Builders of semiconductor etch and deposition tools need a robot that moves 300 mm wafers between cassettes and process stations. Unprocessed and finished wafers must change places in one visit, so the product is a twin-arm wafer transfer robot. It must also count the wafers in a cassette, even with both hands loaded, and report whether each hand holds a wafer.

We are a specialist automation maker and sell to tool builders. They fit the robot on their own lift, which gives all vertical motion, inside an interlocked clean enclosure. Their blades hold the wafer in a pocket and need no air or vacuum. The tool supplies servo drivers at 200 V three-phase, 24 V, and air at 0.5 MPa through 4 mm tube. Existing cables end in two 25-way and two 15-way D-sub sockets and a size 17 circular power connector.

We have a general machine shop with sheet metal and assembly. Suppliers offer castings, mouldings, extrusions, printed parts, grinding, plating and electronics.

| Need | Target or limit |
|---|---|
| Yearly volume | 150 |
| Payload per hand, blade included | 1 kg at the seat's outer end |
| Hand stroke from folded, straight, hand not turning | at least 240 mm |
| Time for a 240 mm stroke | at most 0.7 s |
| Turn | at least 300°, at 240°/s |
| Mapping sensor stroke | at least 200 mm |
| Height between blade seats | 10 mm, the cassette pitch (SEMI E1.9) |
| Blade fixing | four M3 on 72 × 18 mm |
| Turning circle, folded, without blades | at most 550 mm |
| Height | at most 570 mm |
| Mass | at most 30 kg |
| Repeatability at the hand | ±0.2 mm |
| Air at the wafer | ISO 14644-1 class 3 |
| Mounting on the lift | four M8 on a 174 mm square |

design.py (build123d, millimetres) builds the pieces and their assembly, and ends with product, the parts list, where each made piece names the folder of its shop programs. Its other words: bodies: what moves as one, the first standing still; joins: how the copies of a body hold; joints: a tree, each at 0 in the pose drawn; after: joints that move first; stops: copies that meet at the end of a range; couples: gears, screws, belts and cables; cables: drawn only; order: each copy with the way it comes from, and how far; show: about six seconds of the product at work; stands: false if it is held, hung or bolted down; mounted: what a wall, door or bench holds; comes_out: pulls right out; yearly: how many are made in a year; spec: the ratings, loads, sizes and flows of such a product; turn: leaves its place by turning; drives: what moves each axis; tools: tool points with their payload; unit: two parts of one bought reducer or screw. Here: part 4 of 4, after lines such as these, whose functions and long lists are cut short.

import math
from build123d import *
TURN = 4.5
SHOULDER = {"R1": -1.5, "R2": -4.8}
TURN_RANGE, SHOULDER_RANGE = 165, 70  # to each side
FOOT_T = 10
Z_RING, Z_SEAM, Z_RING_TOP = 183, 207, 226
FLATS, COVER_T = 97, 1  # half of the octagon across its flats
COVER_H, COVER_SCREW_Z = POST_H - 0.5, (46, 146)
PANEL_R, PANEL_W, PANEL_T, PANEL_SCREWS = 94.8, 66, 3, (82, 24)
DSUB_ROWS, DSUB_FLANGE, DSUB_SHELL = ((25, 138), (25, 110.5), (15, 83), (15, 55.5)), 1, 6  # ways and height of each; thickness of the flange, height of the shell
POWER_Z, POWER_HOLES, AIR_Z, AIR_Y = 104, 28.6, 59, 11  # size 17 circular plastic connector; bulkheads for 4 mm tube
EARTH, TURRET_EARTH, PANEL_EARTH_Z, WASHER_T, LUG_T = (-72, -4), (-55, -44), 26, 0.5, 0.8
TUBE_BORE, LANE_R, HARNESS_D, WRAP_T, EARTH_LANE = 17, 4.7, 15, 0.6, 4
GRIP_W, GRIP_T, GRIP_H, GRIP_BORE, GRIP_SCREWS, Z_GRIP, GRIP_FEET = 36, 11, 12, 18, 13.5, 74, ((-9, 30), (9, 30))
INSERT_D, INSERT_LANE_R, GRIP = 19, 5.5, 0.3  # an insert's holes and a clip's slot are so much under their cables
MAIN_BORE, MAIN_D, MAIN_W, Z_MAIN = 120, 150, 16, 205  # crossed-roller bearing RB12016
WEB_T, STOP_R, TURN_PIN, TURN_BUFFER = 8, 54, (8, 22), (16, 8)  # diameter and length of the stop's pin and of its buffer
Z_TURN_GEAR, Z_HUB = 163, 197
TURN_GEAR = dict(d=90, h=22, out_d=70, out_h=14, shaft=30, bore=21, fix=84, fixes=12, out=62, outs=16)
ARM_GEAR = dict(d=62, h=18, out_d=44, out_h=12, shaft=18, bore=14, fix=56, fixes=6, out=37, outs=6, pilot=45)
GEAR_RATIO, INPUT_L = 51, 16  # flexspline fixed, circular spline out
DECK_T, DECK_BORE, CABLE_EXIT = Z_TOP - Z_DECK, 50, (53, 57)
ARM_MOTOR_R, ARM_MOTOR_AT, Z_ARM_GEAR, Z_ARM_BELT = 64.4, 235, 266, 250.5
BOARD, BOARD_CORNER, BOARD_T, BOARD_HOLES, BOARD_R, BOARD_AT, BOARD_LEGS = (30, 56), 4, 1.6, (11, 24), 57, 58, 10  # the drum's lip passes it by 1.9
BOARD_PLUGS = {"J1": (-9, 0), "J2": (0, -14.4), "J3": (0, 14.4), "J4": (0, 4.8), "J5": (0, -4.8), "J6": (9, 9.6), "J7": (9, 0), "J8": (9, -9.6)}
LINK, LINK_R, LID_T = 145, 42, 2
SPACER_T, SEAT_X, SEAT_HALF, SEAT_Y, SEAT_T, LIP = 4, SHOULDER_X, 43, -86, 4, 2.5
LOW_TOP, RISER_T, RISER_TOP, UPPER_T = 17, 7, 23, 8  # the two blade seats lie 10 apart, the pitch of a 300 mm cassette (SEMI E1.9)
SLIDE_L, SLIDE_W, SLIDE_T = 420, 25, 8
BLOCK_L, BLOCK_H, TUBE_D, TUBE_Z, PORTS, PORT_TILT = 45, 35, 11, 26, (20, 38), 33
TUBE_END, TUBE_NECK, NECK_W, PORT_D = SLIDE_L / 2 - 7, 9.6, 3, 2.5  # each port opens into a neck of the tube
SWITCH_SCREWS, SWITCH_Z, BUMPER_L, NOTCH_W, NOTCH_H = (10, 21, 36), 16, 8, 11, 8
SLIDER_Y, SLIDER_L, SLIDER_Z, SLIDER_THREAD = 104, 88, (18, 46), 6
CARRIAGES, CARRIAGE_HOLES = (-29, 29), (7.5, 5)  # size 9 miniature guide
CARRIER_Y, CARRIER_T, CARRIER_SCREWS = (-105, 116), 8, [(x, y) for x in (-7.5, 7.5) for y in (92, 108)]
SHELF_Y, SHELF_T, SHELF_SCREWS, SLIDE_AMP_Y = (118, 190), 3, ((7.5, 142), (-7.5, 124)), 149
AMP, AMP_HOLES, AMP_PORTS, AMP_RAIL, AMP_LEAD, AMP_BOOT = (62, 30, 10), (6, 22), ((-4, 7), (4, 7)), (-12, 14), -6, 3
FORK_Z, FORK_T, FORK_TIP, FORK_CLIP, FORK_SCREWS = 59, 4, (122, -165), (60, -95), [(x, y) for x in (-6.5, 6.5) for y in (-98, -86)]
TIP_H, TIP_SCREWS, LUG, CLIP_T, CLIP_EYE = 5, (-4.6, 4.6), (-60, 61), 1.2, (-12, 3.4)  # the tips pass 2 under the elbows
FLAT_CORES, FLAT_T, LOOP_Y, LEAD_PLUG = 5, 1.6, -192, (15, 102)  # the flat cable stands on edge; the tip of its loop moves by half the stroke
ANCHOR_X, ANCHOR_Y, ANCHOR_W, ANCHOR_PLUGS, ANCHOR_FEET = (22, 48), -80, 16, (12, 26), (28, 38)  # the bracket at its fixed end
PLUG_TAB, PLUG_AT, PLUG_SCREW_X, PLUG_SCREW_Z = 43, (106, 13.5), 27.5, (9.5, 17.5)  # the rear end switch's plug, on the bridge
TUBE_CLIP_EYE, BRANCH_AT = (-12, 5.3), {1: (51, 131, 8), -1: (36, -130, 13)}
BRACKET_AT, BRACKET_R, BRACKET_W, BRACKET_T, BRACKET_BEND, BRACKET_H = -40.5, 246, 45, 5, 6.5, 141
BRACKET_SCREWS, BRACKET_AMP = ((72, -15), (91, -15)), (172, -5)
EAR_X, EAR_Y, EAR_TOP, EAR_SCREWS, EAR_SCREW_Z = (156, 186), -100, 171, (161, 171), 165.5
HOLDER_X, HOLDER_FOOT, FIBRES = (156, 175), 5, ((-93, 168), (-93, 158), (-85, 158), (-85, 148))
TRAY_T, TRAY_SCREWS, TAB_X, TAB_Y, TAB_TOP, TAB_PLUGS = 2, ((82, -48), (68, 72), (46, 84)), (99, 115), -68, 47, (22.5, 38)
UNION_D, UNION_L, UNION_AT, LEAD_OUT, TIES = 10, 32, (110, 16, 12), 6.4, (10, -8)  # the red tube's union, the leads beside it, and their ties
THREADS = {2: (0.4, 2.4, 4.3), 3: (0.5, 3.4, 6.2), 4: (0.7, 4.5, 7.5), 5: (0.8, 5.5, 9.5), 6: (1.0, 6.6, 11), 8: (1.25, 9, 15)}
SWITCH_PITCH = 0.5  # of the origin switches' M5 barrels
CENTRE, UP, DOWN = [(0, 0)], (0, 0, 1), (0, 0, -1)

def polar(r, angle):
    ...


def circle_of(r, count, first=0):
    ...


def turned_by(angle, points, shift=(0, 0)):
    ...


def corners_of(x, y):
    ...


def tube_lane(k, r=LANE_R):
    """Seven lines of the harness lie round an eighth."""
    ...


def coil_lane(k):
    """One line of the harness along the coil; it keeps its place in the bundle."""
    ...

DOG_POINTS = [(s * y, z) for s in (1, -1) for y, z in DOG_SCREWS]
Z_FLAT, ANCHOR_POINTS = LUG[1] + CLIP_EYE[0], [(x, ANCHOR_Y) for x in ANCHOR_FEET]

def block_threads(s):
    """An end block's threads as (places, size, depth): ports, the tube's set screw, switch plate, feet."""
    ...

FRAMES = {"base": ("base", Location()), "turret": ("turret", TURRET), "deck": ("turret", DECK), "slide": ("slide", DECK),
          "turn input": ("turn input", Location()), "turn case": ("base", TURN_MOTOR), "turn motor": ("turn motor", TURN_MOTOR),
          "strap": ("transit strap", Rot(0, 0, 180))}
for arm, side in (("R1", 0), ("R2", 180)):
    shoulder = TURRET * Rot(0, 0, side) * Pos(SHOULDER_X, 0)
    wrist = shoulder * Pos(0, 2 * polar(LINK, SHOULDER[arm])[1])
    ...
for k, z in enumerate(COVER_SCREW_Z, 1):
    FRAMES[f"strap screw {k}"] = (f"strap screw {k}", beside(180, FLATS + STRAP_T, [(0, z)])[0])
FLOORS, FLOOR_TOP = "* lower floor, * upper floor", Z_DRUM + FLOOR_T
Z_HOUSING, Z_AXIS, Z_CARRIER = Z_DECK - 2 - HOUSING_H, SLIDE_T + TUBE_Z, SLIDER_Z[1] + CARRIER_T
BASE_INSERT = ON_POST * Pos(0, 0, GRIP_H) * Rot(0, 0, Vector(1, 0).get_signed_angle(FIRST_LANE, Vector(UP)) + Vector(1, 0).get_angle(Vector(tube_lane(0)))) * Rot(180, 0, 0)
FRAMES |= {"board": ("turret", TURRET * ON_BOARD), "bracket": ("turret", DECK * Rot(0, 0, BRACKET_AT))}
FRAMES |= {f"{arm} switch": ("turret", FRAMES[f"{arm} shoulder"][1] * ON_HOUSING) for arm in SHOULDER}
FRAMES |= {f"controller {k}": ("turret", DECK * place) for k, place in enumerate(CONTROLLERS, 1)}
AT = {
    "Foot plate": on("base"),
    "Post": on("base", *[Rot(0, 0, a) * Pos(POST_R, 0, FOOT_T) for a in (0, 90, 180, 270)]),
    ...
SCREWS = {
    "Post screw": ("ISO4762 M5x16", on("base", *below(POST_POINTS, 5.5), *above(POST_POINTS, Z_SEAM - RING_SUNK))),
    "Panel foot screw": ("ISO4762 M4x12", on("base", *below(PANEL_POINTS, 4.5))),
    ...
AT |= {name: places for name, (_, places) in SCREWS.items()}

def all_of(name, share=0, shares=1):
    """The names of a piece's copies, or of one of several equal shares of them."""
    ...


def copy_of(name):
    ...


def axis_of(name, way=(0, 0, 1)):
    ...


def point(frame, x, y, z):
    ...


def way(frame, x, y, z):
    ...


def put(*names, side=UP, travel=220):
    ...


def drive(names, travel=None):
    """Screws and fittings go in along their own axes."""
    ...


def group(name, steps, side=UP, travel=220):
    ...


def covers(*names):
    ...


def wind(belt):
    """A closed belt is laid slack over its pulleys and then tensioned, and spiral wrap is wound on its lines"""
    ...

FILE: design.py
def inner_nuts(names, panel, out):
    """Nuts behind the panel at that angle come in through the open front, from the angle out, and pass over the coil pan."""
    lift = 100 - copy_of(names[0])[1].position.Z
    moves = [(*polar(-15, panel), 0), *[(0, 0, lift)] * (lift > 0), (*polar(220, out), 0)]
    return [{"put": names, "path": [[round(v, 2) for v in move] for move in moves]}]


def servo(name, n, side):
    return put(f"{name}-{n}", f"{name} shaft-{n}", side=side)


def motor_pulley(k):
    return put(f"Motor pulley-{k + 1}", side=axis_of(f"Motor pulley-{k + 1}")) + drive(all_of("Motor set screw", k, 3), 12)


def amplifier(n, **way_in):
    return put(f"Fibre amplifier-{n}", f"Amplifier cover-{n}", f"Amplifier bracket-{n}", **way_in)


def lower_lids(n):
    """Both slide into the elbow hub's groove; the long one comes in swung aside, clear of the other arm."""
    frame, swing = f"R{n} lower", 25
    return [{"put": [f"Lower lid-{n}"], "turn": {"at": point(frame, LINK, 0, 0), "axis": list(UP), "angle": swing},
             "path": [way(frame, *polar(-15, swing), 0), [0, 0, 120]]}] + put(f"Elbow lid-{n}", side=way(frame, 1, 0, 0), travel=60)


def bearing(kind, n, side=UP):
    return put(f"{kind} bearing inner-{n}", f"{kind} bearing outer-{n}", side=side)


# Before a sleeve goes in, its pair is tried in the housing under the preload, and the sleeve is ground to the gap between the inner rings.
def shoulder_steps(k):
    n, share = k + 1, lambda name: drive(all_of(name, k, 2))
    # The cap's screws are left loose until the arm is timed, then tightened through the drum's window
    clamp = put(f"Rod clamp-{n}") + share("Clamp dowel") + put(f"Clamp cap-{n}", side=axis_of(f"Pinch screw-{2 * n}"), travel=30) + share("Pinch screw")
    motor = put(f"Motor plate-{n}") + servo("Arm servo", n, UP) + share("Servo screw") + share("Servo nut") + motor_pulley(n)
    unit = (put(f"Arm reducer case-{n}", f"Arm reducer output-{n}", f"Arm wave generator-{n}") + put(f"Shoulder shaft-{n}") + share("Shaft screw")
            + put(f"Reducer housing-{n}") + put(f"Housing fitting ring-{n}") + drive([f"Origin switch-{n + 1}"]) + drive([f"Switch nut-{n + 1}"])
            + put(f"Input pulley-{n}", side=DOWN) + drive(all_of("Input set screw", n, 3))
            + group(f"arm motor {n}", motor, DOWN) + share("Arm reducer screw") + wind(f"Drive belt-{n}")
            + group(f"rod clamp {n}", clamp, DOWN) + share("Clamp screw"))
    return (group(f"arm drive {n}", unit, DOWN) + share("Housing screw") + bearing("Column", 2 * n - 1) + put(f"Column sleeve-{n}") + put(f"Column-{n}")
            + bearing("Column", 2 * n) + share("Column screw") + put(f"Column seal-{n}") + put(*all_of("Track buffer", k, 2))
            + group(f"flange {n}", put(f"Shoulder flange-{n}") + put(f"Shoulder stop pin-{n}", side=DOWN)) + share("Flange screw") + bearing("Rod", n))


def tensioner_steps(k):
    n = k + 1
    idler = put(f"Idler-{n}") + put(f"Idler bearing-{2 * n}", side=DOWN) + put(f"Idler bearing-{2 * n - 1}", side=DOWN)
    return (group(f"tensioner {n}", put(f"Tensioner-{n}") + group(f"idler {n}", idler))
            + drive(all_of("Tensioner screw", k, 4)) + drive([f"Jack screw-{n}"]))


def arm_steps(k):
    n, share = k + 1, lambda name: drive(all_of(name, k, 2))
    lower = put(f"Lower link-{n}") + put(f"Post dowel-{n}") + put(f"Elbow post-{n}") + share("Elbow screw") + tensioner_steps(2 * k)
    upper = put(f"Upper link-{n}") + put(f"Wrist post-{n}") + drive([f"Wrist screw-{2 * n - 1}"]) + tensioner_steps(2 * k + 1)
    rod = put(f"Anchor rod-{n}") + put(f"Shoulder pulley-{n}") + drive([f"Cross pin-{n}"])
    housed = lambda piece, kind: put(f"{piece}-{n}") + bearing(kind, 2 * n - 1, DOWN) + put(f"{kind} sleeve-{n}") + bearing(kind, 2 * n)
    return (group(f"lower link {n}", lower) + share("Lower link screw") + group(f"anchor {n}", rod) + wind(f"Link belt-{2 * n - 1}")
            + group(f"elbow {n}", housed("Elbow hub", "Elbow")) + lower_lids(n) + share("Lower lid screw")
            + group(f"upper link {n}", upper) + share("Upper link screw") + put(f"Elbow pulley-{n}") + share("Elbow pulley screw")
            + group(f"wrist {n}", housed("Wrist pulley", "Wrist") + put(f"Hand dowel-{n}")) + put(f"Wrist cap-{n}") + drive([f"Wrist screw-{2 * n}"])
            + wind(f"Link belt-{2 * n}") + put(f"Upper lid-{n}") + share("Upper lid screw") + put(f"Wrist spacer-{n}"))


BACK, AHEAD = way("deck", 0, 1, 0), way("deck", 0, -1, 0)
DSUBS = [(f"{size} D-sub-{n}", f"{size} D-sub insert-{n}") for size in ("Long", "Short") for n in (1, 2)]
CYLINDER_PARTS = ("Cylinder tube", "Rear block", "Front block", "Tube seal", "Tube end screw", "Tube set screw", "Bumper", "Cylinder slider", "Magnet sleeve", "Cylinder piston")
PANELS = ("Signal panel-1", "Power panel-1")
PANEL_EARTH = drive(["Earth stud-1"], 20) + drive(["Earth lock washer-3"], 12) + drive(["Earth lug-3"], 12) + drive("Earth nut", 12)
BASE_STEPS = (
    put("Foot plate-1") + put("Coil pan-1") + drive("Pan screw") + put("Earth lock washer-1") + put("Earth lug-1") + drive("Earth screw")
    + put(*all_of("Post")) + drive(all_of("Post screw", 0, 2))
    + [step for k, name in enumerate(PANELS)
       for step in group(name.lower(), put(name) + drive(all_of("Panel nut", k, 2), 12) + PANEL_EARTH * k)]
    + drive("Panel foot screw")
    + put("Harness clamp-1") + wind("Harness sleeve-1") + put("Harness insert-1") + put("Harness clamp-2", side=(0, -1, 0), travel=30) + drive("Harness screw")
    + group("turn drive", put("Lower ring-1") + drive(["Origin switch-1", "Stop bolt-1"]) + drive(["Switch nut-1", "Stop nut-1"])
            + group("hub", put("Turn hub-1") + put("Turn stop pin-1", side=DOWN) + put("Cable tube-1") + drive("Tube screw") + bearing("Main", 1))
            + put("Hub fitting ring-1", side=DOWN) + put("Turn reducer case-1", "Turn reducer output-1", "Turn wave generator-1", side=DOWN)
            + drive("Hub screw") + drive("Turn reducer screw") + put("Turn pulley-1", side=DOWN) + drive(all_of("Input set screw", 0, 3))
            + group("motor bracket", put("Motor bracket-1") + put("Nut plate-1"), DOWN) + drive("Bracket screw")
            + group("turn motor", servo("Turn servo", 1, UP) + motor_pulley(0), DOWN) + wind("Turn belt-1") + drive("Tension screw") + drive("Turn servo screw"))
    + drive(all_of("Post screw", 1, 2)) + drive("Panel head screw"))
TURRET_STEPS = (
    put("Upper ring-1") + drive("Ring screw") + put("Drum floor-1") + drive("Floor screw")
    + put("Floor clamp-1") + drive("Floor clamp screw") + put("Harness insert-2") + put("Harness clamp-3", side=AHEAD, travel=30) + drive("Harness cap screw")
    + put("Earth lock washer-2") + put("Earth lug-2") + drive("Turret earth screw") + drive("Board standoff") + put("Junction board-1") + drive("Board screw")
    + put("Drum-1") + drive("Drum screw") + put("Drum index-1", side=way("deck", 1, 0, 0), travel=30) + drive("Drum index screw") + drive("Index lock screw")
    + group("deck", put("Deck-1") + put("Harness grommet-1") + shoulder_steps(0) + shoulder_steps(1)) + drive("Deck screw"))
SLIDE_STEPS = (
    put("Slide base-1") + drive("Slide base screw") + put("Guide rail-1", *all_of("Guide carriage")) + drive("Rail screw")
    + group("lead bracket", put("Lead bracket-1") + drive(all_of("Panel plug")[3:]) + drive(["Lead clip-2"]) + drive(["Lug screw-2"])) + drive("Lead bracket screw")
    + group("cylinder", put(*[name for piece in CYLINDER_PARTS for name in all_of(piece)])
            + put(*all_of("Switch dog"), side=way("deck", 1, 0, 0), travel=30) + drive("Dog screw")
            + [step for name in all_of("Speed controller") for step in drive([name])]
            + drive("Switch plate") + drive("Tube clip") + drive("Switch plate screw") + drive("End switch") + drive("Switch screw"))
    + drive("Block screw") + drive("Slider screw") + put("Amplifier shelf-1") + drive("Shelf screw") + amplifier(1) + drive("Slide amplifier screw")
    + put("Carrier-1") + drive("Carrier screw") + put("Fork seat-1") + drive(["Lead clip-1"]) + drive(["Lug screw-1"])
    + group("fork", put("Fork-1") + put(*all_of("Tip holder")) + drive("Tip screw") + drive(all_of("Fibre head", 0, 3)) + put(*all_of("Fork clip"))) + drive("Fork screw")
    + put(*all_of("Bridge side")) + drive("Bridge foot screw") + put("Bridge top-1") + drive("Bridge top screw")
    + put("Plug bracket-1", side=BACK, travel=30) + drive("Plug bracket screw") + drive(["Panel plug-3"], 8) + put(*all_of("Air branch"))
    + put("Lead plug-1", side=way("deck", 1, 0, 0), travel=15))
SENSOR_STEPS = (
    group("sensor bracket", put("Sensor bracket-1") + drive("Fibre clip") + drive("Clip screw") + put("Fibre holder-1", side=BACK, travel=40) + drive("Holder screw")
          + put("Fibre guide-1") + drive("Guide screw") + drive(all_of("Fibre head")[2:]) + drive("Fibre lock screw", 30)
          + amplifier(2, side=BACK, travel=80) + amplifier(3, side=BACK, travel=80) + drive("Amplifier screw", 60), way("deck", *polar(1, BRACKET_AT), 0))
    + drive("Sensor bracket screw") + put(*all_of("Tray spacer"))
    + group("tray", put("Cable tray-1") + drive(all_of("Panel plug")[:2])) + drive("Tray screw") + put(*all_of("Cover spacer")) + put("Exit cover-1") + drive("Exit cover screw")
    + put("Air union-1") + [{"put": [tie], "in_place": "tied"} for tie in ("Union tie-1", "Lead tie-1")])
HAND_STEPS = put("Riser-1") + drive("Riser screw") + drive("Riser dowel") + put("Low hand-1") + drive("Low hand screw") + put("Upper hand-1") + drive("Upper hand screw")
COVER_STEPS = (
    covers("Rear cover-1") + [step for pair in DSUBS for step in put(*pair, side=axis_of(pair[0]), travel=40)] + drive("Screw lock")
    + [step for k in range(len(DSUBS)) for step in inner_nuts(all_of("Screw lock nut", k, len(DSUBS)), 45, 225)]
    + drive("Air bulkhead") + inner_nuts(all_of("Bulkhead nut"), 135, 270) + drive("Power socket") + drive("Socket screw")
    + covers("Front cover-1", *all_of("Side cover"), *all_of("Drum panel")) + drive("Cover screw") + drive("Drum panel screw")
    + covers("Ring index-1") + drive("Ring index screw", 30) + put("Transit strap-1", side=(-1, 0, 0), travel=160) + drive("Strap screw"))

ALUMINIUM, SHEET, STAINLESS, STAINLESS_SHEET = "aluminium 6061-T6", "aluminium 5052-H32", "stainless steel 303", "stainless steel 304"
ACETAL, NYLON, BLACK = "acetal (POM)", "PA12", "black anodised"
MADE = {
    (ALUMINIUM, "aluminium"): "Foot plate, Post, Lower ring, Motor bracket, Motor pulley, Turn pulley, Input pulley, Turn hub, Drum floor, Drum, Deck, Reducer housing, "
    "Rod clamp, Shoulder pulley, Lower link, Upper link, Elbow hub, Elbow pulley, Tensioner, Wrist pulley, Low hand, Upper hand, Idler, Carrier, "
    "Bridge side, Bridge top, Fork seat, Fork, Tip holder, Fibre holder, Fibre clip, Amplifier shelf, Harness clamp, Floor clamp",
    (ALUMINIUM, BLACK): "Wrist spacer, Riser, Slide base",
    (ALUMINIUM, "nickel"): "Upper ring",
    (SHEET, "aluminium"): "Front cover, Rear cover, Side cover, Drum panel, Lower lid, Elbow lid, Upper lid, Switch plate, Sensor bracket, Fibre guide, Cable tray, "
    "Exit cover, Motor plate, Plug bracket",
    (STAINLESS, "chrome"): "Column, Shoulder flange",  # polished stainless steel, not plated
    (STAINLESS, "stainless steel"): "Ring index, Drum index, Shoulder shaft, Anchor rod, Clamp cap, Elbow post, Wrist post, Wrist cap, Nut plate, "
    "Column sleeve, Elbow sleeve, Wrist sleeve",
    (STAINLESS_SHEET, "stainless steel"): "Signal panel, Power panel, Lead bracket, Transit strap, Hub fitting ring, Housing fitting ring, Switch dog",
    (ACETAL, "white plastic"): "Cable tube",
    (NYLON, "white plastic"): "Coil pan",
    ("FR4", "green plastic"): "Junction board",
}


def unit(name, finish, grams, *threads):
    return {"bought": name, "finish": finish, "grams": grams} | ({"threads": list(threads)} if threads else {})


def thread(male, m, start, end, pitch=None):
    return {"male": male, "d": m, "pitch": pitch or THREADS[m][0], "from": list(start), "to": list(end)}


def tapped_holes(m, points, top, depth):
    return [thread(False, m, (x, y, top), (x, y, top - depth)) for x, y in points]


def block_holes(s):
    return [thread(False, m, *[[round(v, 3) for v in (place * Pos(0, 0, z)).position] for z in (0, -depth)]) for places, m, depth in block_threads(s) for place in places]


def output_holes(gear, first):
    return tapped_holes(3, circle_of(gear["out"] / 2, gear["outs"], first), gear["h"] + gear["out_h"], 8)


TURN_REDUCER, ARM_REDUCER = "strain wave reducer SHF-20-50-2UH, hollow", "strain wave reducer SHF-11-50-2UH, hollow"
TURN_SERVO, ARM_SERVO = "AC servo motor 200 V 100 W with absolute encoder", "AC servo motor 200 V 50 W with absolute encoder"
CYLINDER = "magnet-coupled rodless air cylinder, bore 10, stroke 226, whole with its end blocks, air cushions and floating magnet sleeve, for an outside guide"
GUIDE_UNIT, MAIN_BEARING = "miniature linear guide, size 9, 400 long", "crossed-roller bearing RB12016, 120 x 150 x 16"
# The arms' bearings are sealed on both sides and filled with clean-room grease: name, grams of the outer and of the inner ring
ARM_BEARINGS = {"Column": ("sealed angular-contact ball bearing 7906-2RZ, 30 x 47 x 9", 32, 17), "Rod": ("sealed ball bearing 6003-2RS, 17 x 35 x 10", 26, 13),
                "Elbow": ("sealed ball bearing 6803-2RS, 17 x 26 x 5", 5, 3), "Wrist": ("sealed ball bearing 6805-2RS, 25 x 37 x 7", 14, 8)}
BOUGHT = {
    "Long D-sub": unit("D-sub plug, 25 ways", "nickel", 7), "Long D-sub insert": unit("D-sub plug, 25 ways", "black plastic", 5),
    "Short D-sub": unit("D-sub plug, 15 ways", "nickel", 5), "Short D-sub insert": unit("D-sub plug, 15 ways", "black plastic", 3),
    "Screw lock": unit("square female screw lock M3 for a D-sub", "nickel", 3, thread(True, 3, (0, 0, 0), (0, 0, -8)), *tapped_holes(3, CENTRE, DSUB_SHELL, DSUB_SHELL - 1)),
    "Screw lock nut": {"bought": "ISO4032 M3", "finish": "stainless steel"},
    "Power socket": unit("circular connector, size 17, 16 ways, 13 A, with cable clamp", "black plastic", 20),
    "Air bulkhead": unit("push-in bulkhead union for 4 mm tube", "nickel", 12, thread(True, 12, (0, 0, 0), (0, 0, -12), 1)),
    "Bulkhead nut": unit("bulkhead nut M12 x 1", "nickel", 2, thread(False, 12, (0, 0, 4), (0, 0, 0), 1)),
    "Panel nut": {"bought": "CLINCH M4", "finish": "stainless steel"},
    "Earth lug": unit("crimp ring terminal M4 for the earth wire", "brass", 1), "Earth lock washer": unit("toothed lock washer DIN 6797 A 4.3", "stainless steel", 0.1),
    "Earth stud": {"bought": "STUD M4x10", "finish": "stainless steel"}, "Earth nut": {"bought": "ISO4032 M4", "finish": "stainless steel"},
    "Harness grommet": unit("split rubber grommet, 14 bore, for a 17 mm hole", "black rubber", 1),
    "Harness insert": unit("split multi-hole cable insert 19 x 12, for 7 x 4 and 1 x 2.5", "black rubber", 3) | {"material": "rubber NBR"},
    "Harness sleeve": unit("PTFE spiral wrap 15 x 0.6, 1.2 m", "white plastic", 70) | {"material": "PTFE", "flexible": True},
    "Turn reducer case": unit(TURN_REDUCER, "steel", 520), "Turn reducer output": unit(TURN_REDUCER, "steel", 290, *output_holes(TURN_GEAR, 0)),
    "Turn wave generator": unit(TURN_REDUCER, "steel", 100),
    "Arm reducer case": unit(ARM_REDUCER, "steel", 290), "Arm reducer output": unit(ARM_REDUCER, "steel", 200, *output_holes(ARM_GEAR, 30)),
    "Arm wave generator": unit(ARM_REDUCER, "steel", 32),
    "Turn servo": unit(TURN_SERVO, "black paint", 380), "Turn servo shaft": unit(TURN_SERVO, "steel", 19),
    "Arm servo": unit(ARM_SERVO, "black paint", 280), "Arm servo shaft": unit(ARM_SERVO, "steel", 19),
    "Servo nut": {"bought": "ISO4032 M4", "finish": "stainless steel"}, "Switch nut": {"bought": f"ISO4035 M5x{SWITCH_PITCH}", "finish": "stainless steel"},
    "Turn belt": unit("timing belt 240-3M-6", "black rubber", 4), "Drive belt": unit("timing belt 213-3M-6", "black rubber", 3),
    "Link belt": unit("timing belt 475-5GT-12, glass cord", "black rubber", 23),
    "Stop bolt": unit("stopper bolt M8 class 10.9 with urethane head 16 x 8", "black plastic", 10, thread(True, 8, (0, 0, 0), (0, 0, -14))),
    "Stop nut": {"bought": "ISO4035 M8", "finish": "stainless steel"},
    "Track buffer": unit("urethane strip 95 Shore A, 6 x 9 x 20", "black rubber", 1.2) | {"material": "rubber PU"},
    "Origin switch": unit("inductive proximity switch M5 x 0.5, range 1.5 mm, 24 V", "stainless steel", 3, thread(True, 5, (0, 0, 0), (0, 0, 18), SWITCH_PITCH)),
    "Main bearing outer": unit(MAIN_BEARING, "steel", 400), "Main bearing inner": unit(MAIN_BEARING, "steel", 320),
    **{f"{kind} bearing {ring}": unit(name, "steel", g) for kind, (name, *grams) in ARM_BEARINGS.items() for ring, g in zip(("outer", "inner"), grams)},
    "Idler bearing": unit("sealed ball bearing 6901-2RS, 12 x 24 x 6", "steel", 11),
    "Column seal": unit("shaft lip seal G 40 x 47 x 4", "black rubber", 3) | {"material": "rubber NBR"},
    "Turn stop pin": unit("hardened dowel pin ISO 8734 8 x 22", "steel", 8.6), "Shoulder stop pin": unit("hardened dowel pin ISO 8734 5 x 24", "steel", 3.7),
    "Cross pin": {"bought": "ISO2338 4x32"}, "Post dowel": {"bought": "ISO2338 3x8"}, "Hand dowel": {"bought": "ISO2338 4x16"},

    "Clamp dowel": {"bought": "ISO2338 3x10"}, "Riser dowel": {"bought": "ISO2338 3x10"},
    "Board standoff": unit("hexagon standoff M3 x 10, male and female", "brass", 2, thread(True, 3, (0, 0, 0), (0, 0, -5)), *tapped_holes(3, CENTRE, BOARD_LEGS, 7)),
    "Guide rail": unit(GUIDE_UNIT, "blackened steel", 150), "Guide carriage": unit(GUIDE_UNIT, "blackened steel", 18, *tapped_holes(3, corners_of(*CARRIAGE_HOLES), 10, 4)),
    "Cylinder tube": unit(CYLINDER, "blackened steel", 70, *tapped_holes(6, CENTRE, TUBE_END, 9), *tapped_holes(6, CENTRE, -TUBE_END, -9)),
    "Cylinder slider": unit(CYLINDER, "aluminium", 130, *tapped_holes(3, turned_by(0, [*CARRIER_SCREWS, *SHELF_SCREWS], (0, -SLIDER_Y)), SLIDER_Z[1] - SLIDER_Z[0], SLIDER_THREAD),
                            *[thread(False, 3, (12, y, z - SLIDER_Z[0]), (6.5, y, z - SLIDER_Z[0])) for y, z in DOG_POINTS]),
    "Magnet sleeve": unit(CYLINDER, "nickel", 18), "Cylinder piston": unit(CYLINDER, "aluminium", 38),
    "Rear block": unit(CYLINDER, "aluminium", 82, *block_holes(1)), "Front block": unit(CYLINDER, "aluminium", 82, *block_holes(-1)),
    "Tube seal": unit(CYLINDER, "black rubber", 0.1) | {"material": "rubber NBR"}, "Bumper": unit(CYLINDER, "black rubber", 2) | {"material": "rubber PU"},
    "Tube end screw": unit(CYLINDER, "blackened steel", 5, thread(True, 6, (0, 0, 0), (0, 0, -10))),
    "Tube set screw": unit(CYLINDER, "blackened steel", 0.3, thread(True, 3, (0, 0, 0), (0, 0, -6))),
    "Speed controller": unit("meter-out air speed controller M5 for 4 mm tube", "nickel", 16, thread(True, 5, (0, 0, 0), (0, 0, -4))),
    "End switch": unit("inductive proximity switch, flat, range 2.5 mm, 24 V", "black plastic", 6),
    "Air branch": unit("push-in Y fitting for 4 mm tube", "white plastic", 4), "Air union": unit("push-in straight union for 4 mm tube", "light grey plastic", 3),
    "Union tie": unit("cable tie 2.5 wide", "black plastic", 0.3), "Lead tie": unit("cable tie 2.5 wide", "black plastic", 0.3),
    "Lead clip": unit("nylon P-clip for a flat cable 8 x 1.6", "black plastic", 0.3),
    "Tube clip": unit("nylon P-clip, 8 bore", "black plastic", 0.6), "Fork clip": unit("self-adhesive clip for a 2.2 mm fibre", "white plastic", 0.2),
    "Lead plug": unit("in-line plug and socket, 5 ways", "white plastic", 1),
    "Fibre head": unit("through-beam fibre head M3 with side-view sleeve, on bend-tolerant fibre", "stainless steel", 2, thread(True, 3, (0, 0, 0), (0, 0, -20))),
    "Fibre amplifier": unit("fibre amplifier 24 V 1 W", "#a8a59c plastic", 20), "Amplifier cover": unit("fibre amplifier 24 V 1 W", "black plastic", 4),
    "Amplifier bracket": unit("fibre amplifier 24 V 1 W", "stainless steel", 3.5),
    "Tray spacer": unit("spacer 3.2 x 6 x 5", "aluminium", 0.3), "Cover spacer": unit("spacer 3.2 x 6 x 9", "aluminium", 0.5),
    "Panel plug": unit("panel-mount plug and socket, 4 ways", "white plastic", 2),
}
BLACK_SCREWS = ("Switch plate screw", "Switch screw", "Dog screw", "Lug screw", "Bridge foot screw", "Bridge top screw", "Lead bracket screw", "Amplifier screw",
                "Sensor bracket screw", "Holder screw", "Clip screw", "Guide screw", "Tray screw", "Exit cover screw", "Jack screw", "Plug bracket screw", "Fibre lock screw")


def hinge(name, parent, child, frame, at, swing=None):
    return {"name": name, "type": "hinge", "on": parent, "moves": child, "at": point(frame, *at), "axis": [0, 0, 1]} | ({"range": swing} if swing else {})


def arm_joints(arm):
    swing = [-SHOULDER_RANGE - SHOULDER[arm], SHOULDER_RANGE - SHOULDER[arm]]
    return [hinge(f"{arm} shoulder", "turret", f"{arm} lower", f"{arm} lower", (0, 0, 0), swing),
            hinge(f"{arm} elbow", f"{arm} lower", f"{arm} upper", f"{arm} upper", (LINK, 0, 0), [-2 * a for a in swing[::-1]]),
            hinge(f"{arm} wrist", f"{arm} upper", f"{arm} hand", f"{arm} hand", (0, 0, 0), swing),
            hinge(f"{arm} input", "turret", f"{arm} input", f"{arm} input", (0, 0, Z_ARM_GEAR)),
            hinge(f"{arm} motor", "turret", f"{arm} motor", f"{arm} motor", (0, 0, 0))]


def arm_couples(arm, n):
    """Each link carries its belt round a pulley that is fixed to the member before it, so the hand runs straight and doesn't turn."""
    return [{"follows": f"{arm} input", "drive": f"{arm} shoulder", "ratio": GEAR_RATIO, "between": [f"Arm wave generator-{n}", f"Arm reducer output-{n}"], "unit": True},
            {"follows": f"{arm} motor", "drive": f"{arm} input", "between": [f"Motor pulley-{n + 1}", f"Input pulley-{n}"], "belt": f"Drive belt-{n}"},
            {"follows": f"{arm} elbow", "drive": f"{arm} shoulder", "ratio": -2, "between": [f"Elbow hub-{n}", f"Shoulder pulley-{n}"], "belt": f"Link belt-{2 * n - 1}"},
            {"follows": f"{arm} wrist", "drive": f"{arm} elbow", "ratio": -0.5, "between": [f"Wrist pulley-{n}", f"Elbow pulley-{n}"], "belt": f"Link belt-{2 * n}"}]


def joined(kind, first, second):
    """Each copy of the first piece with the copy of the second that carries it."""
    ones, others = all_of(first), all_of(second)
    return [[name, others[k * len(others) // len(ones)], kind] for k, name in enumerate(ones)]


def cable(d, finish, *legs, r=None):
    """A cable along straight legs, bent round each corner with the radius r; a leg is a frame followed by its corners."""
    corners = [(FRAMES[leg[0]][0], Vector(point(leg[0], *p))) for leg in legs for p in leg[1:]]
    ways = [(b - a).normalized() for (_, a), (_, b) in zip(corners, corners[1:])]
    through = [(*corners[0], ways[0])]
    for (body, corner), before, after in zip(corners[1:], ways, ways[1:]):
        lead = (r or 3.2 * d) * math.tan(math.radians(before.get_angle(after)) / 2)
        through += [(body, corner - before * lead, before), (body, corner + after * lead, after)] if lead > 0.5 else [(body, corner, after)]
    through.append((*corners[-1], ways[-1]))
    return {"d": d, "finish": finish, "through": [[body, [round(v, 2) for v in at], [round(v, 4) for v in heading]] for body, at, heading in through]}


def rising(d, finish, lane, angle, r, side, z, level, *legs):
    """From the back of a connector to the height level, down through the base's clamp, up the coil and the cable tube, through the floor clamp, then along legs."""
    hole = tube_lane(lane, INSERT_LANE_R)
    (start, inside), gripped = turned_by(angle, [(r, side), (r - 14, side)]), tuple((BASE_INSERT * Pos(*hole, GRIP_H)).position)
    climb = [(*inside, z), (*inside, level)] if level != z else [(*inside, z)]
    lead = cable(d, finish, ("base", (*start, z), *climb, (*gripped[:2], level), gripped))
    coiled = [["base", [round(v, 2) for v in place], [round(-v, 4) for v in heading]] for place, heading in coil_lane(lane)[::-1]]
    onward = cable(d, finish, ("turret", (*hole, FLOOR_TOP), (*hole, FLOOR_TOP + GRIP_H + 10)), *legs)
    return lead | {"through": lead["through"] + coiled + onward["through"]}


def to_servo(frame, z, side):
    """Into a servo's socket, z from its flange."""
    return frame, (side, 43, z), (side, 27, z)


def exit_lane(angle):
    return turned_by(0, [polar(LANE_R, angle)], CABLE_EXIT)[0]


def from_board(plug, lane):
    """From a plug of the junction board up through the deck."""
    (x, y), hole = BOARD_PLUGS[plug], exit_lane(lane)
    return ("board", (x, y, BOARD_T), (x, y, 30)), ("deck", (*hole, -40), (*hole, TRAY_LEVEL))


def along_tray(out, z):
    return "deck", (88 + out / 2, 56 + out, z), (UNION_AT[0] + out, 37, z), (UNION_AT[0] + out, -15, z)


def air_pair(s, finish):
    """From a Y fitting through the clip and round the end of the slide to both speed controllers."""
    frames = [f"controller {k}" for k in ((1, 2) if s > 0 else (3, 4))]
    (x, y, z), clip_x, clip_z = BRANCH_AT[s], SLIDE_W / 2 + 2 + TUBE_CLIP_EYE[1], SLIDE_T + SWITCH_Z + TUBE_CLIP_EYE[0]
    return [cable(4, finish, ("deck", (x, y + s * 15, z + 4.5 * up), (x, y + s * 25, z + 4.5 * up), *[(clip_x, s * along, clip_z + 2 * up) for along in (188, end)]),
                  (frame, (reach, 0, 6.5), (28, 0, 6.5)))
            for frame, up, end, reach in zip(frames, (1, -1), (226, 222), (42, 58.5))]


def anchor_plug(k, out):
    """A point on the axis of a plug in the lead bracket, so far outside the bracket's face."""
    return ANCHOR_X[1] + out, ANCHOR_Y, ANCHOR_PLUGS[k]


def flat_core(k):
    """One core of the flat cable: from its plug to the lead bracket's clip, round the loop, through the slide's clip and back to the slide's plug."""
    up, fixed, moving = (k - (FLAT_CORES - 1) / 2) * FLAT_T, ANCHOR_X[1] + CLIP_EYE[1], 11 + CLIP_EYE[1]
    tail = [anchor_plug(1, 20), anchor_plug(1, 31), (ANCHOR_X[1] + 31, ANCHOR_Y + 20, 36), (fixed, ANCHOR_Y + 20, Z_FLAT), (fixed, ANCHOR_Y + 3, Z_FLAT)]
    lead = cable(FLAT_T, "black rubber", ("deck", *[(x, y, z + up) for x, y, z in tail]))
    loop = cable(FLAT_T, "black rubber", ("deck", (fixed, ANCHOR_Y - 3, Z_FLAT + up)),
                 ("slide", *[(x, y, Z_FLAT + up) for x, y in ((fixed, LOOP_Y), (moving, LOOP_Y), (moving, LUG[0]), (moving, LEAD_PLUG[1] - 7))]), r=(fixed - moving) / 2 - 0.5)
    return lead | {"through": lead["through"] + loop["through"]}


def bracket_fibre(k):
    (y, z), (side, high), lane = FIBRES[k], AMP_PORTS[k % 2], 2.2 * k - 3.3
    inside, port = BRACKET_R - BRACKET_T - 1.2, BRACKET_T + (k // 2 + 1) * AMP[2] - high
    return cable(2.2, "black plastic", ("bracket", (BRACKET_AMP[0] + AMP[0] / 2, BRACKET_AMP[1] - side, port), (218, BRACKET_AMP[1] - side, port), (inside, lane, 24),
                                       (inside, lane, BRACKET_H - 3), (231, 4 + lane / 2, BRACKET_H + 8 + lane / 2), (231, 22, BRACKET_H + 10 + lane)),
                 ("deck", (197, -119, (z + EAR_TOP) / 2), (195, y, z), (HOLDER_X[0] + 20, y, z)))


def fork_fibre(s):
    x, y = FORK_TIP
    z, top = SLIDER_Z[1] + SHELF_T + AMP_PORTS[0][1], FORK_Z + FORK_T + TIP_H / 2
    return cable(2.2, "black plastic", ("slide", (s * 4, SLIDE_AMP_Y - AMP[0] / 2, z), (s * 4, -20, z), (s * 15.2, -42, z), (s * 15.2, -68, z), (s * 26, -74, top - 1),
                                       *[(s * (FORK_CLIP[0] + out), FORK_CLIP[1], top - 1) for out in (-20, 24)], (s * x, y + 27, top), (s * x, y + 14, top)))


def amplifier_leads(k):
    """From the board to a plug on the tray's tab, and from there to an amplifier."""
    x, z, low = sum(TAB_X) / 2, TAB_PLUGS[k], BRACKET_T + (k + 0.5) * AMP[2]
    return [cable(2.5, "black rubber", *from_board(f"J{7 + k}", 300 + 45 * k), along_tray(LEAD_OUT, LEAD_Z[k]), ("deck", (x, -36, z), (x, TAB_Y + 20, z))),
            cable(1.8, "red rubber", ("deck", (x, TAB_Y - 5, z), (x, -82, z), (92, -83, z), (92, -83, low)), ("bracket", (BRACKET_AMP[0] - AMP[0] / 2 - AMP_BOOT, BRACKET_AMP[1] - AMP_LEAD, low)))]


BACKS = {"D-sub": PANEL_R - 8, "power": PANEL_R - 20, "air": PANEL_R - 16}
DSUB_Z, TRAY_LEVEL, SWITCH_X, LEAD_Z = [z for _, z in DSUB_ROWS], 11.5, SLIDE_W / 2 + 7, (8.4, 11)
PANEL_LUG_R = PANEL_R - PANEL_T - WASHER_T - 2.2
UNION_ENDS = [(UNION_AT[0], UNION_AT[1] + s * UNION_L / 2, UNION_AT[2]) for s in (1, -1)]
CABLES = [
    # Power socket to the three motors, and to the earth points of frame, panel and turret
    cable(4, "black rubber", ("base", *[(*p, POWER_Z) for p in turned_by(135, [(BACKS["power"], -5), (55, -5)])], (20, 25, 120)), ("turn case", (0, 48, -20), (0, 27, -20))),
    rising(4, "black rubber", 3, 135, BACKS["power"], 5, POWER_Z, 140, to_servo("R1 case", -20, -3)),
    rising(4, "black rubber", 0, 135, BACKS["power"], 0, POWER_Z, 130, to_servo("R2 case", -20, -3)),
    cable(2.5, "green rubber", ("base", *[(*p, POWER_Z - 7) for p in turned_by(135, [(BACKS["power"], 4), (65, 4)])], (EARTH[0], EARTH[1] + 26, 75),
                                *[(EARTH[0], EARTH[1] + y, FOOT_T + WASHER_T + 2.2) for y in (26, 15)])),
    cable(2.5, "green rubber", ("base", *[(*polar(r, 135), z) for r, z in ((BACKS["power"], POWER_Z - 8), (65, POWER_Z - 8), (65, 78), (PANEL_LUG_R, 78), (PANEL_LUG_R, PANEL_EARTH_Z + 15))])),
    rising(2.5, "green rubber", EARTH_LANE, 135, BACKS["power"], 8.5, POWER_Z - 4, 155,
           ("turret", (TURRET_EARTH[0] + 33, TURRET_EARTH[1], 255), *[(TURRET_EARTH[0] + x, TURRET_EARTH[1], FLOOR_TOP + WASHER_T + 2.2) for x in (33, 15)])),
    # Encoder D-subs to the three encoders
    cable(4, "grey rubber", ("base", *[(*polar(r, 45), DSUB_Z[1]) for r in (BACKS["D-sub"], 66)]), ("turn case", (0, 48, -59.5), (0, 27, -59.5))),
    rising(4, "grey rubber", None, 45, BACKS["D-sub"], -6, DSUB_Z[2], 140, to_servo("R1 case", -47.5, 3)),
    rising(4, "grey rubber", 6, 45, BACKS["D-sub"], 6, DSUB_Z[3], 130, to_servo("R2 case", -47.5, 3)),
    # Sensor D-sub to the turn's origin switch and to the junction board
    cable(2.5, "grey rubber", ("base", *[(*p, DSUB_Z[0]) for p in turned_by(45, [(BACKS["D-sub"], -6), (60, -6)])], (-30, 20, 130), (-25, -40, 130), (0, -STOP_R, 145),
                               (0, -STOP_R, Z_RING + WEB_T - 22))),
    rising(4, "grey rubber", 5, 45, BACKS["D-sub"], 6, DSUB_Z[0], DSUB_Z[0],
           ("board", (-40, 0, 44), (BOARD_PLUGS["J1"][0], 0, 44), (BOARD_PLUGS["J1"][0], 0, BOARD_T))),
    # Junction board to the shoulders' origin switches, the slide's end switches and the amplifiers
    cable(2.5, "grey rubber", ("board", (*BOARD_PLUGS["J2"], BOARD_T), (*BOARD_PLUGS["J2"], 30)), ("R1 switch", (0, 0, 38), (0, 0, 22))),
    cable(2.5, "grey rubber", ("board", (*BOARD_PLUGS["J3"], BOARD_T), (*BOARD_PLUGS["J3"], 30)), ("turret", (10, 22, 300), (-14, -14, 300), (-9, -44, 300)),
          ("R2 switch", (0, 0, 38), (0, 0, 22))),
    cable(2.5, "black rubber", *from_board("J4", 120), ("deck", (52, 76, TRAY_LEVEL), (66, 90, TRAY_LEVEL), (64, *PLUG_AT), (PLUG_TAB + 5, *PLUG_AT))),
    cable(2.5, "black rubber", ("deck", (PLUG_TAB - 20, *PLUG_AT), (14.5, *PLUG_AT), (14.5, 125, 14), (36, 172, 24), (36, 194, 24), (SWITCH_X, 194, 24), (SWITCH_X, 180, 24))),
    cable(2.5, "black rubber", *from_board("J5", 210), along_tray(-LEAD_OUT, LEAD_Z[0]), ("deck", (92, -36, 13), (78, -56, 13), anchor_plug(0, 30), anchor_plug(0, 20))),
    cable(2.5, "black rubber", ("deck", anchor_plug(0, -5), anchor_plug(0, -24), (24, -120, 12), (26, -150, 25), (36, -178, 24), (36, -194, 24), (SWITCH_X, -194, 24),
                                (SWITCH_X, -180, 24))),
    # The mapping amplifier's lead is a high-flex flat cable, with supply and return doubled. On edge it carries itself, and rolls between its two clips at R18.
    cable(2.5, "black rubber", *from_board("J6", 255), along_tray(-LEAD_OUT, LEAD_Z[1]),
          ("deck", (90, -36, 18), (62, -62, 24), (33, -62, ANCHOR_PLUGS[1]), anchor_plug(1, -15), anchor_plug(1, -5))),
    *map(flat_core, range(FLAT_CORES)),
    cable(2.5, "black rubber", ("slide", (LEAD_PLUG[0], LEAD_PLUG[1] + 7, Z_FLAT), (19, 120, Z_FLAT), (19, 193, 54), (AMP_LEAD, 193, 54),
                                (AMP_LEAD, SLIDE_AMP_Y + AMP[0] / 2 + AMP_BOOT, 54))),
    *amplifier_leads(0), *amplifier_leads(1),
    *map(bracket_fibre, range(4)), *map(fork_fibre, (-1, 1)),
    # Air: black to the cylinder's rear end, red to its front end
    rising(4, "black plastic", 1, 135, BACKS["air"], -AIR_Y, AIR_Z, 120, ("turret", (4, 36, 266), (*exit_lane(75), 269)),
           ("deck", (*exit_lane(75), TRAY_LEVEL), (58, 84, TRAY_LEVEL), (52, 100, 8), (BRANCH_AT[1][0], BRANCH_AT[1][1] - 16, BRANCH_AT[1][2]))),
    rising(4, "#d8452a plastic", 2, 135, BACKS["air"], AIR_Y, AIR_Z, 100, ("turret", (10, 40, 287), (*exit_lane(165), 316)),
           ("deck", (*exit_lane(165), TRAY_LEVEL), (90, 58, 13), (UNION_AT[0], 42, UNION_AT[2]), UNION_ENDS[0])),
    cable(4, "#d8452a plastic", ("deck", UNION_ENDS[1], (UNION_AT[0], -17, UNION_AT[2]), (98, -38, 15), (86, -56, 15), (86, -86, 14), (36, -103, 13), (36, -114, 13))),
    *air_pair(1, "black plastic"), *air_pair(-1, "#d8452a plastic"),
]

STROKE = [SLIDER_Y + SLIDER_L / 2 - (SLIDE_L / 2 - BLOCK_L - BUMPER_L), SLIDER_Y - SLIDER_L / 2 + (SLIDE_L / 2 - BLOCK_L - BUMPER_L)]
UNSCREWED = {f"strap screw {k}": 4680 for k in (1, 2)}
STRAP_OFF = UNSCREWED | {"strap": 180}

product = {
    "name": "Twin-arm wafer transfer robot",
    "yearly": 150,
    "pieces": {name: {"folder": name.lower().replace(" ", "_"), "material": material, "finish": finish} for (material, finish), names in MADE.items() for name in names.split(", ")}
    | {name: {"bought": standard, "finish": "blackened steel" if name in BLACK_SCREWS else "stainless steel"} for name, (standard, _) in SCREWS.items()} | BOUGHT,
    "bodies": {body: [name for piece in AT for name in all_of(piece) if copy_of(name)[0] == body] for body, _ in FRAMES.values()},
    "joins": [join for pair in (("Turn stop pin", "Turn hub"), ("Shoulder stop pin", "Shoulder flange"), ("Cross pin", "Shoulder pulley"), ("Cross pin", "Anchor rod"),
                                ("Post dowel", "Lower link"), ("Clamp dowel", "Rod clamp"), ("Hand dowel", "Wrist pulley"), ("Riser dowel", "Riser"),
                                ("Idler bearing", "Tensioner"), ("Idler bearing", "Idler"), ("Track buffer", "Column"), ("Earth stud", "Power panel"),
                                ("Column seal", "Column"), ("Harness grommet", "Deck"),
                                ("Column bearing outer", "Column"), ("Rod bearing outer", "Shoulder flange"), ("Elbow bearing outer", "Elbow hub"),
                                ("Wrist bearing outer", "Wrist pulley")) for join in joined("press", *pair)]
    + joined("glue", "Fork clip", "Fork")
    + [[plug, holder, "snap"] for plug, holder in zip(all_of("Panel plug"), ("Cable tray-1", "Cable tray-1", "Plug bracket-1", "Lead bracket-1", "Lead bracket-1"))]
    + [[nut, PANELS[k // 2], "press"] for k, nut in enumerate(all_of("Panel nut"))]
    + [["Harness insert-1", "Harness clamp-2", "clamp"], ["Harness insert-2", "Harness clamp-3", "clamp"], ["Harness sleeve-1", "Coil pan-1", "rests"]]
    + joined("tie", "Union tie", "Cable tray") + joined("tie", "Union tie", "Air union") + joined("tie", "Lead tie", "Cable tray"),
    "joints": [
        hinge("turn", "base", "turret", "base", (0, 0, Z_MAIN), [-TURN_RANGE - TURN, TURN_RANGE - TURN]) | {"after": STRAP_OFF},
        hinge("turn input", "base", "turn input", "base", (0, 0, Z_TURN_GEAR)),
        hinge("turn motor", "base", "turn motor", "turn motor", (0, 0, 0)),
        *arm_joints("R1"), *arm_joints("R2"),
        {"name": "mapping", "type": "slide", "on": "turret", "moves": "slide", "at": point("slide", 0, SLIDER_Y, Z_AXIS), "axis": AHEAD, "range": STROKE},
        *[{"name": name, "type": "screw", "on": "base", "moves": name, "at": point(name, 0, 0, 0), "axis": [-1, 0, 0], "pitch": THREADS[4][0], "range": [0, turns],
           "comes_out": True} for name, turns in UNSCREWED.items()],
        {"name": "strap", "type": "slide", "on": "base", "moves": "transit strap", "at": point("strap", FLATS, 0, COVER_SCREW_Z[1]), "axis": [-1, 0, 0],
         "range": [0, STRAP_OFF["strap"]], "comes_out": True, "after": UNSCREWED},
    ],
    "stops": [{"joint": "mapping", "at": at, "between": ["Cylinder slider-1", bumper]} for at, bumper in zip(STROKE, all_of("Bumper"))],
    "couples": [
        {"follows": "turn input", "drive": "turn", "ratio": GEAR_RATIO, "between": ["Turn wave generator-1", "Turn reducer output-1"], "unit": True},
        {"follows": "turn motor", "drive": "turn input", "between": ["Motor pulley-1", "Turn pulley-1"], "belt": "Turn belt-1"},
        *arm_couples("R1", 1), *arm_couples("R2", 2),
    ],
    # Turn: 0.32 N m x 2 x 51 x 0.7. Shoulders: 0.16 N m x 4/3 x 51 x 0.7 is more than the reducer's 3.5 rated, but less than its 8.3 peak. Slide: bore 10 at 0.5 MPa.
    # The drivers limit each motor's torque to the peak that is given here.
    "drives": [
        {"joint": "turn", "by": ["Turn servo-1", "Turn servo shaft-1"], "rated": 22, "peak": 30, "speed": 240},
        *[{"joint": f"{arm} shoulder", "by": [f"Arm servo-{n}", f"Arm servo shaft-{n}"], "rated": 3.5, "peak": 8.3, "speed": 250} for n, arm in enumerate(SHOULDER, 1)],
        {"joint": "mapping", "by": ["Cylinder tube-1", "Cylinder slider-1"], "rated": 31, "peak": 39, "speed": 200},
    ],
    # The host's blades are screwed to the two seats; the payload is a blade with its wafer, taken at the seat's end
    "tools": [{"on": "Low hand-1", "at": point("R1 hand", -SEAT_X, SEAT_Y, LOW_TOP), "payload_kg": 1},
              {"on": "Upper hand-1", "at": point("R2 hand", SEAT_X, SEAT_Y, RISER_TOP + SEAT_T), "payload_kg": 1}],
    # The robot works inside the host's interlocked enclosure. The host's cabinet holds the fuses, the servo drivers, the encoders' batteries, the air valve
    # and the two-channel stop circuit, which cuts the motors' 200 V and vents the valve.
    # 200 V three-phase from the drivers, by the round socket CNPTR: turn motor 0.9 A (3.1 peak), R1 and R2 motors 0.6 A (2.1 peak) each. No axis has a brake.
    # Earth: a core in each motor's cable, and a green wire each to the frame, the socket's panel and the turret, on toothed washers. The seats of posts, panels,
    # rings and covers are masked from the anodising, so all are bonded to the frame. The harness is torsion cable for 180 degrees a metre; its plugs go on after it is drawn.
    # 5 V 0.1 A and the back-up battery from each driver: turn encoder by CNET1, R1 encoder by CNER11, R2 encoder by CNER21.
    # 24 V 0.3 A from the controller by CNS1: the turn's origin switch directly; all other sensors, each with its own controller input, by the junction board:
    # J2 and J3 the shoulders' origin switches, J4 and J5 the slide's end switches, J6 the mapping amplifier, J7 and J8 the wafer-presence amplifiers.
    # Air at 0.5 MPa from the valve by the two bulkheads: the black line drives the slide out, the red line draws it back.
    # Air enters freely and leaves by both needles of the other end; for the last 12 mm the piston's spear shuts the outer port, and the inner needle alone slows the slide.
    "cables": CABLES,
    "order": BASE_STEPS + TURRET_STEPS + SLIDE_STEPS + SENSOR_STEPS + arm_steps(0) + arm_steps(1) + HAND_STEPS + COVER_STEPS,
    "show": [
        {"move": {"mapping": 205}, "seconds": 1.1}, {"move": {"mapping": 0}, "seconds": 1.1},
        {"move": {"R1 shoulder": -66}, "seconds": 0.8}, {"move": {"R1 shoulder": 0}, "seconds": 0.8},
        {"move": {"turn": 45}, "seconds": 0.7},
        {"move": {"R2 shoulder": 72}, "seconds": 0.8}, {"move": {"R2 shoulder": 0}, "seconds": 0.8},
        {"move": {"turn": 0}, "seconds": 0.7},
    ],
    "stands": False,
    "mounted": ["Foot plate-1"],
    "spec": {"grams": 23000,
             # From each speed controller into its end of the cylinder, which is a shut room
             "flows": [{"of": "air", "bar": 5, "in": point(f"controller {k + 1}", 27, 0, 6.5), "out": point("deck", 0, s * (SLIDE_L / 2 - PORTS[0]), Z_AXIS),
                        "open": {"mapping": 100}, "bore": 2} for k, s in enumerate((1, 1, -1, -1))]},
}
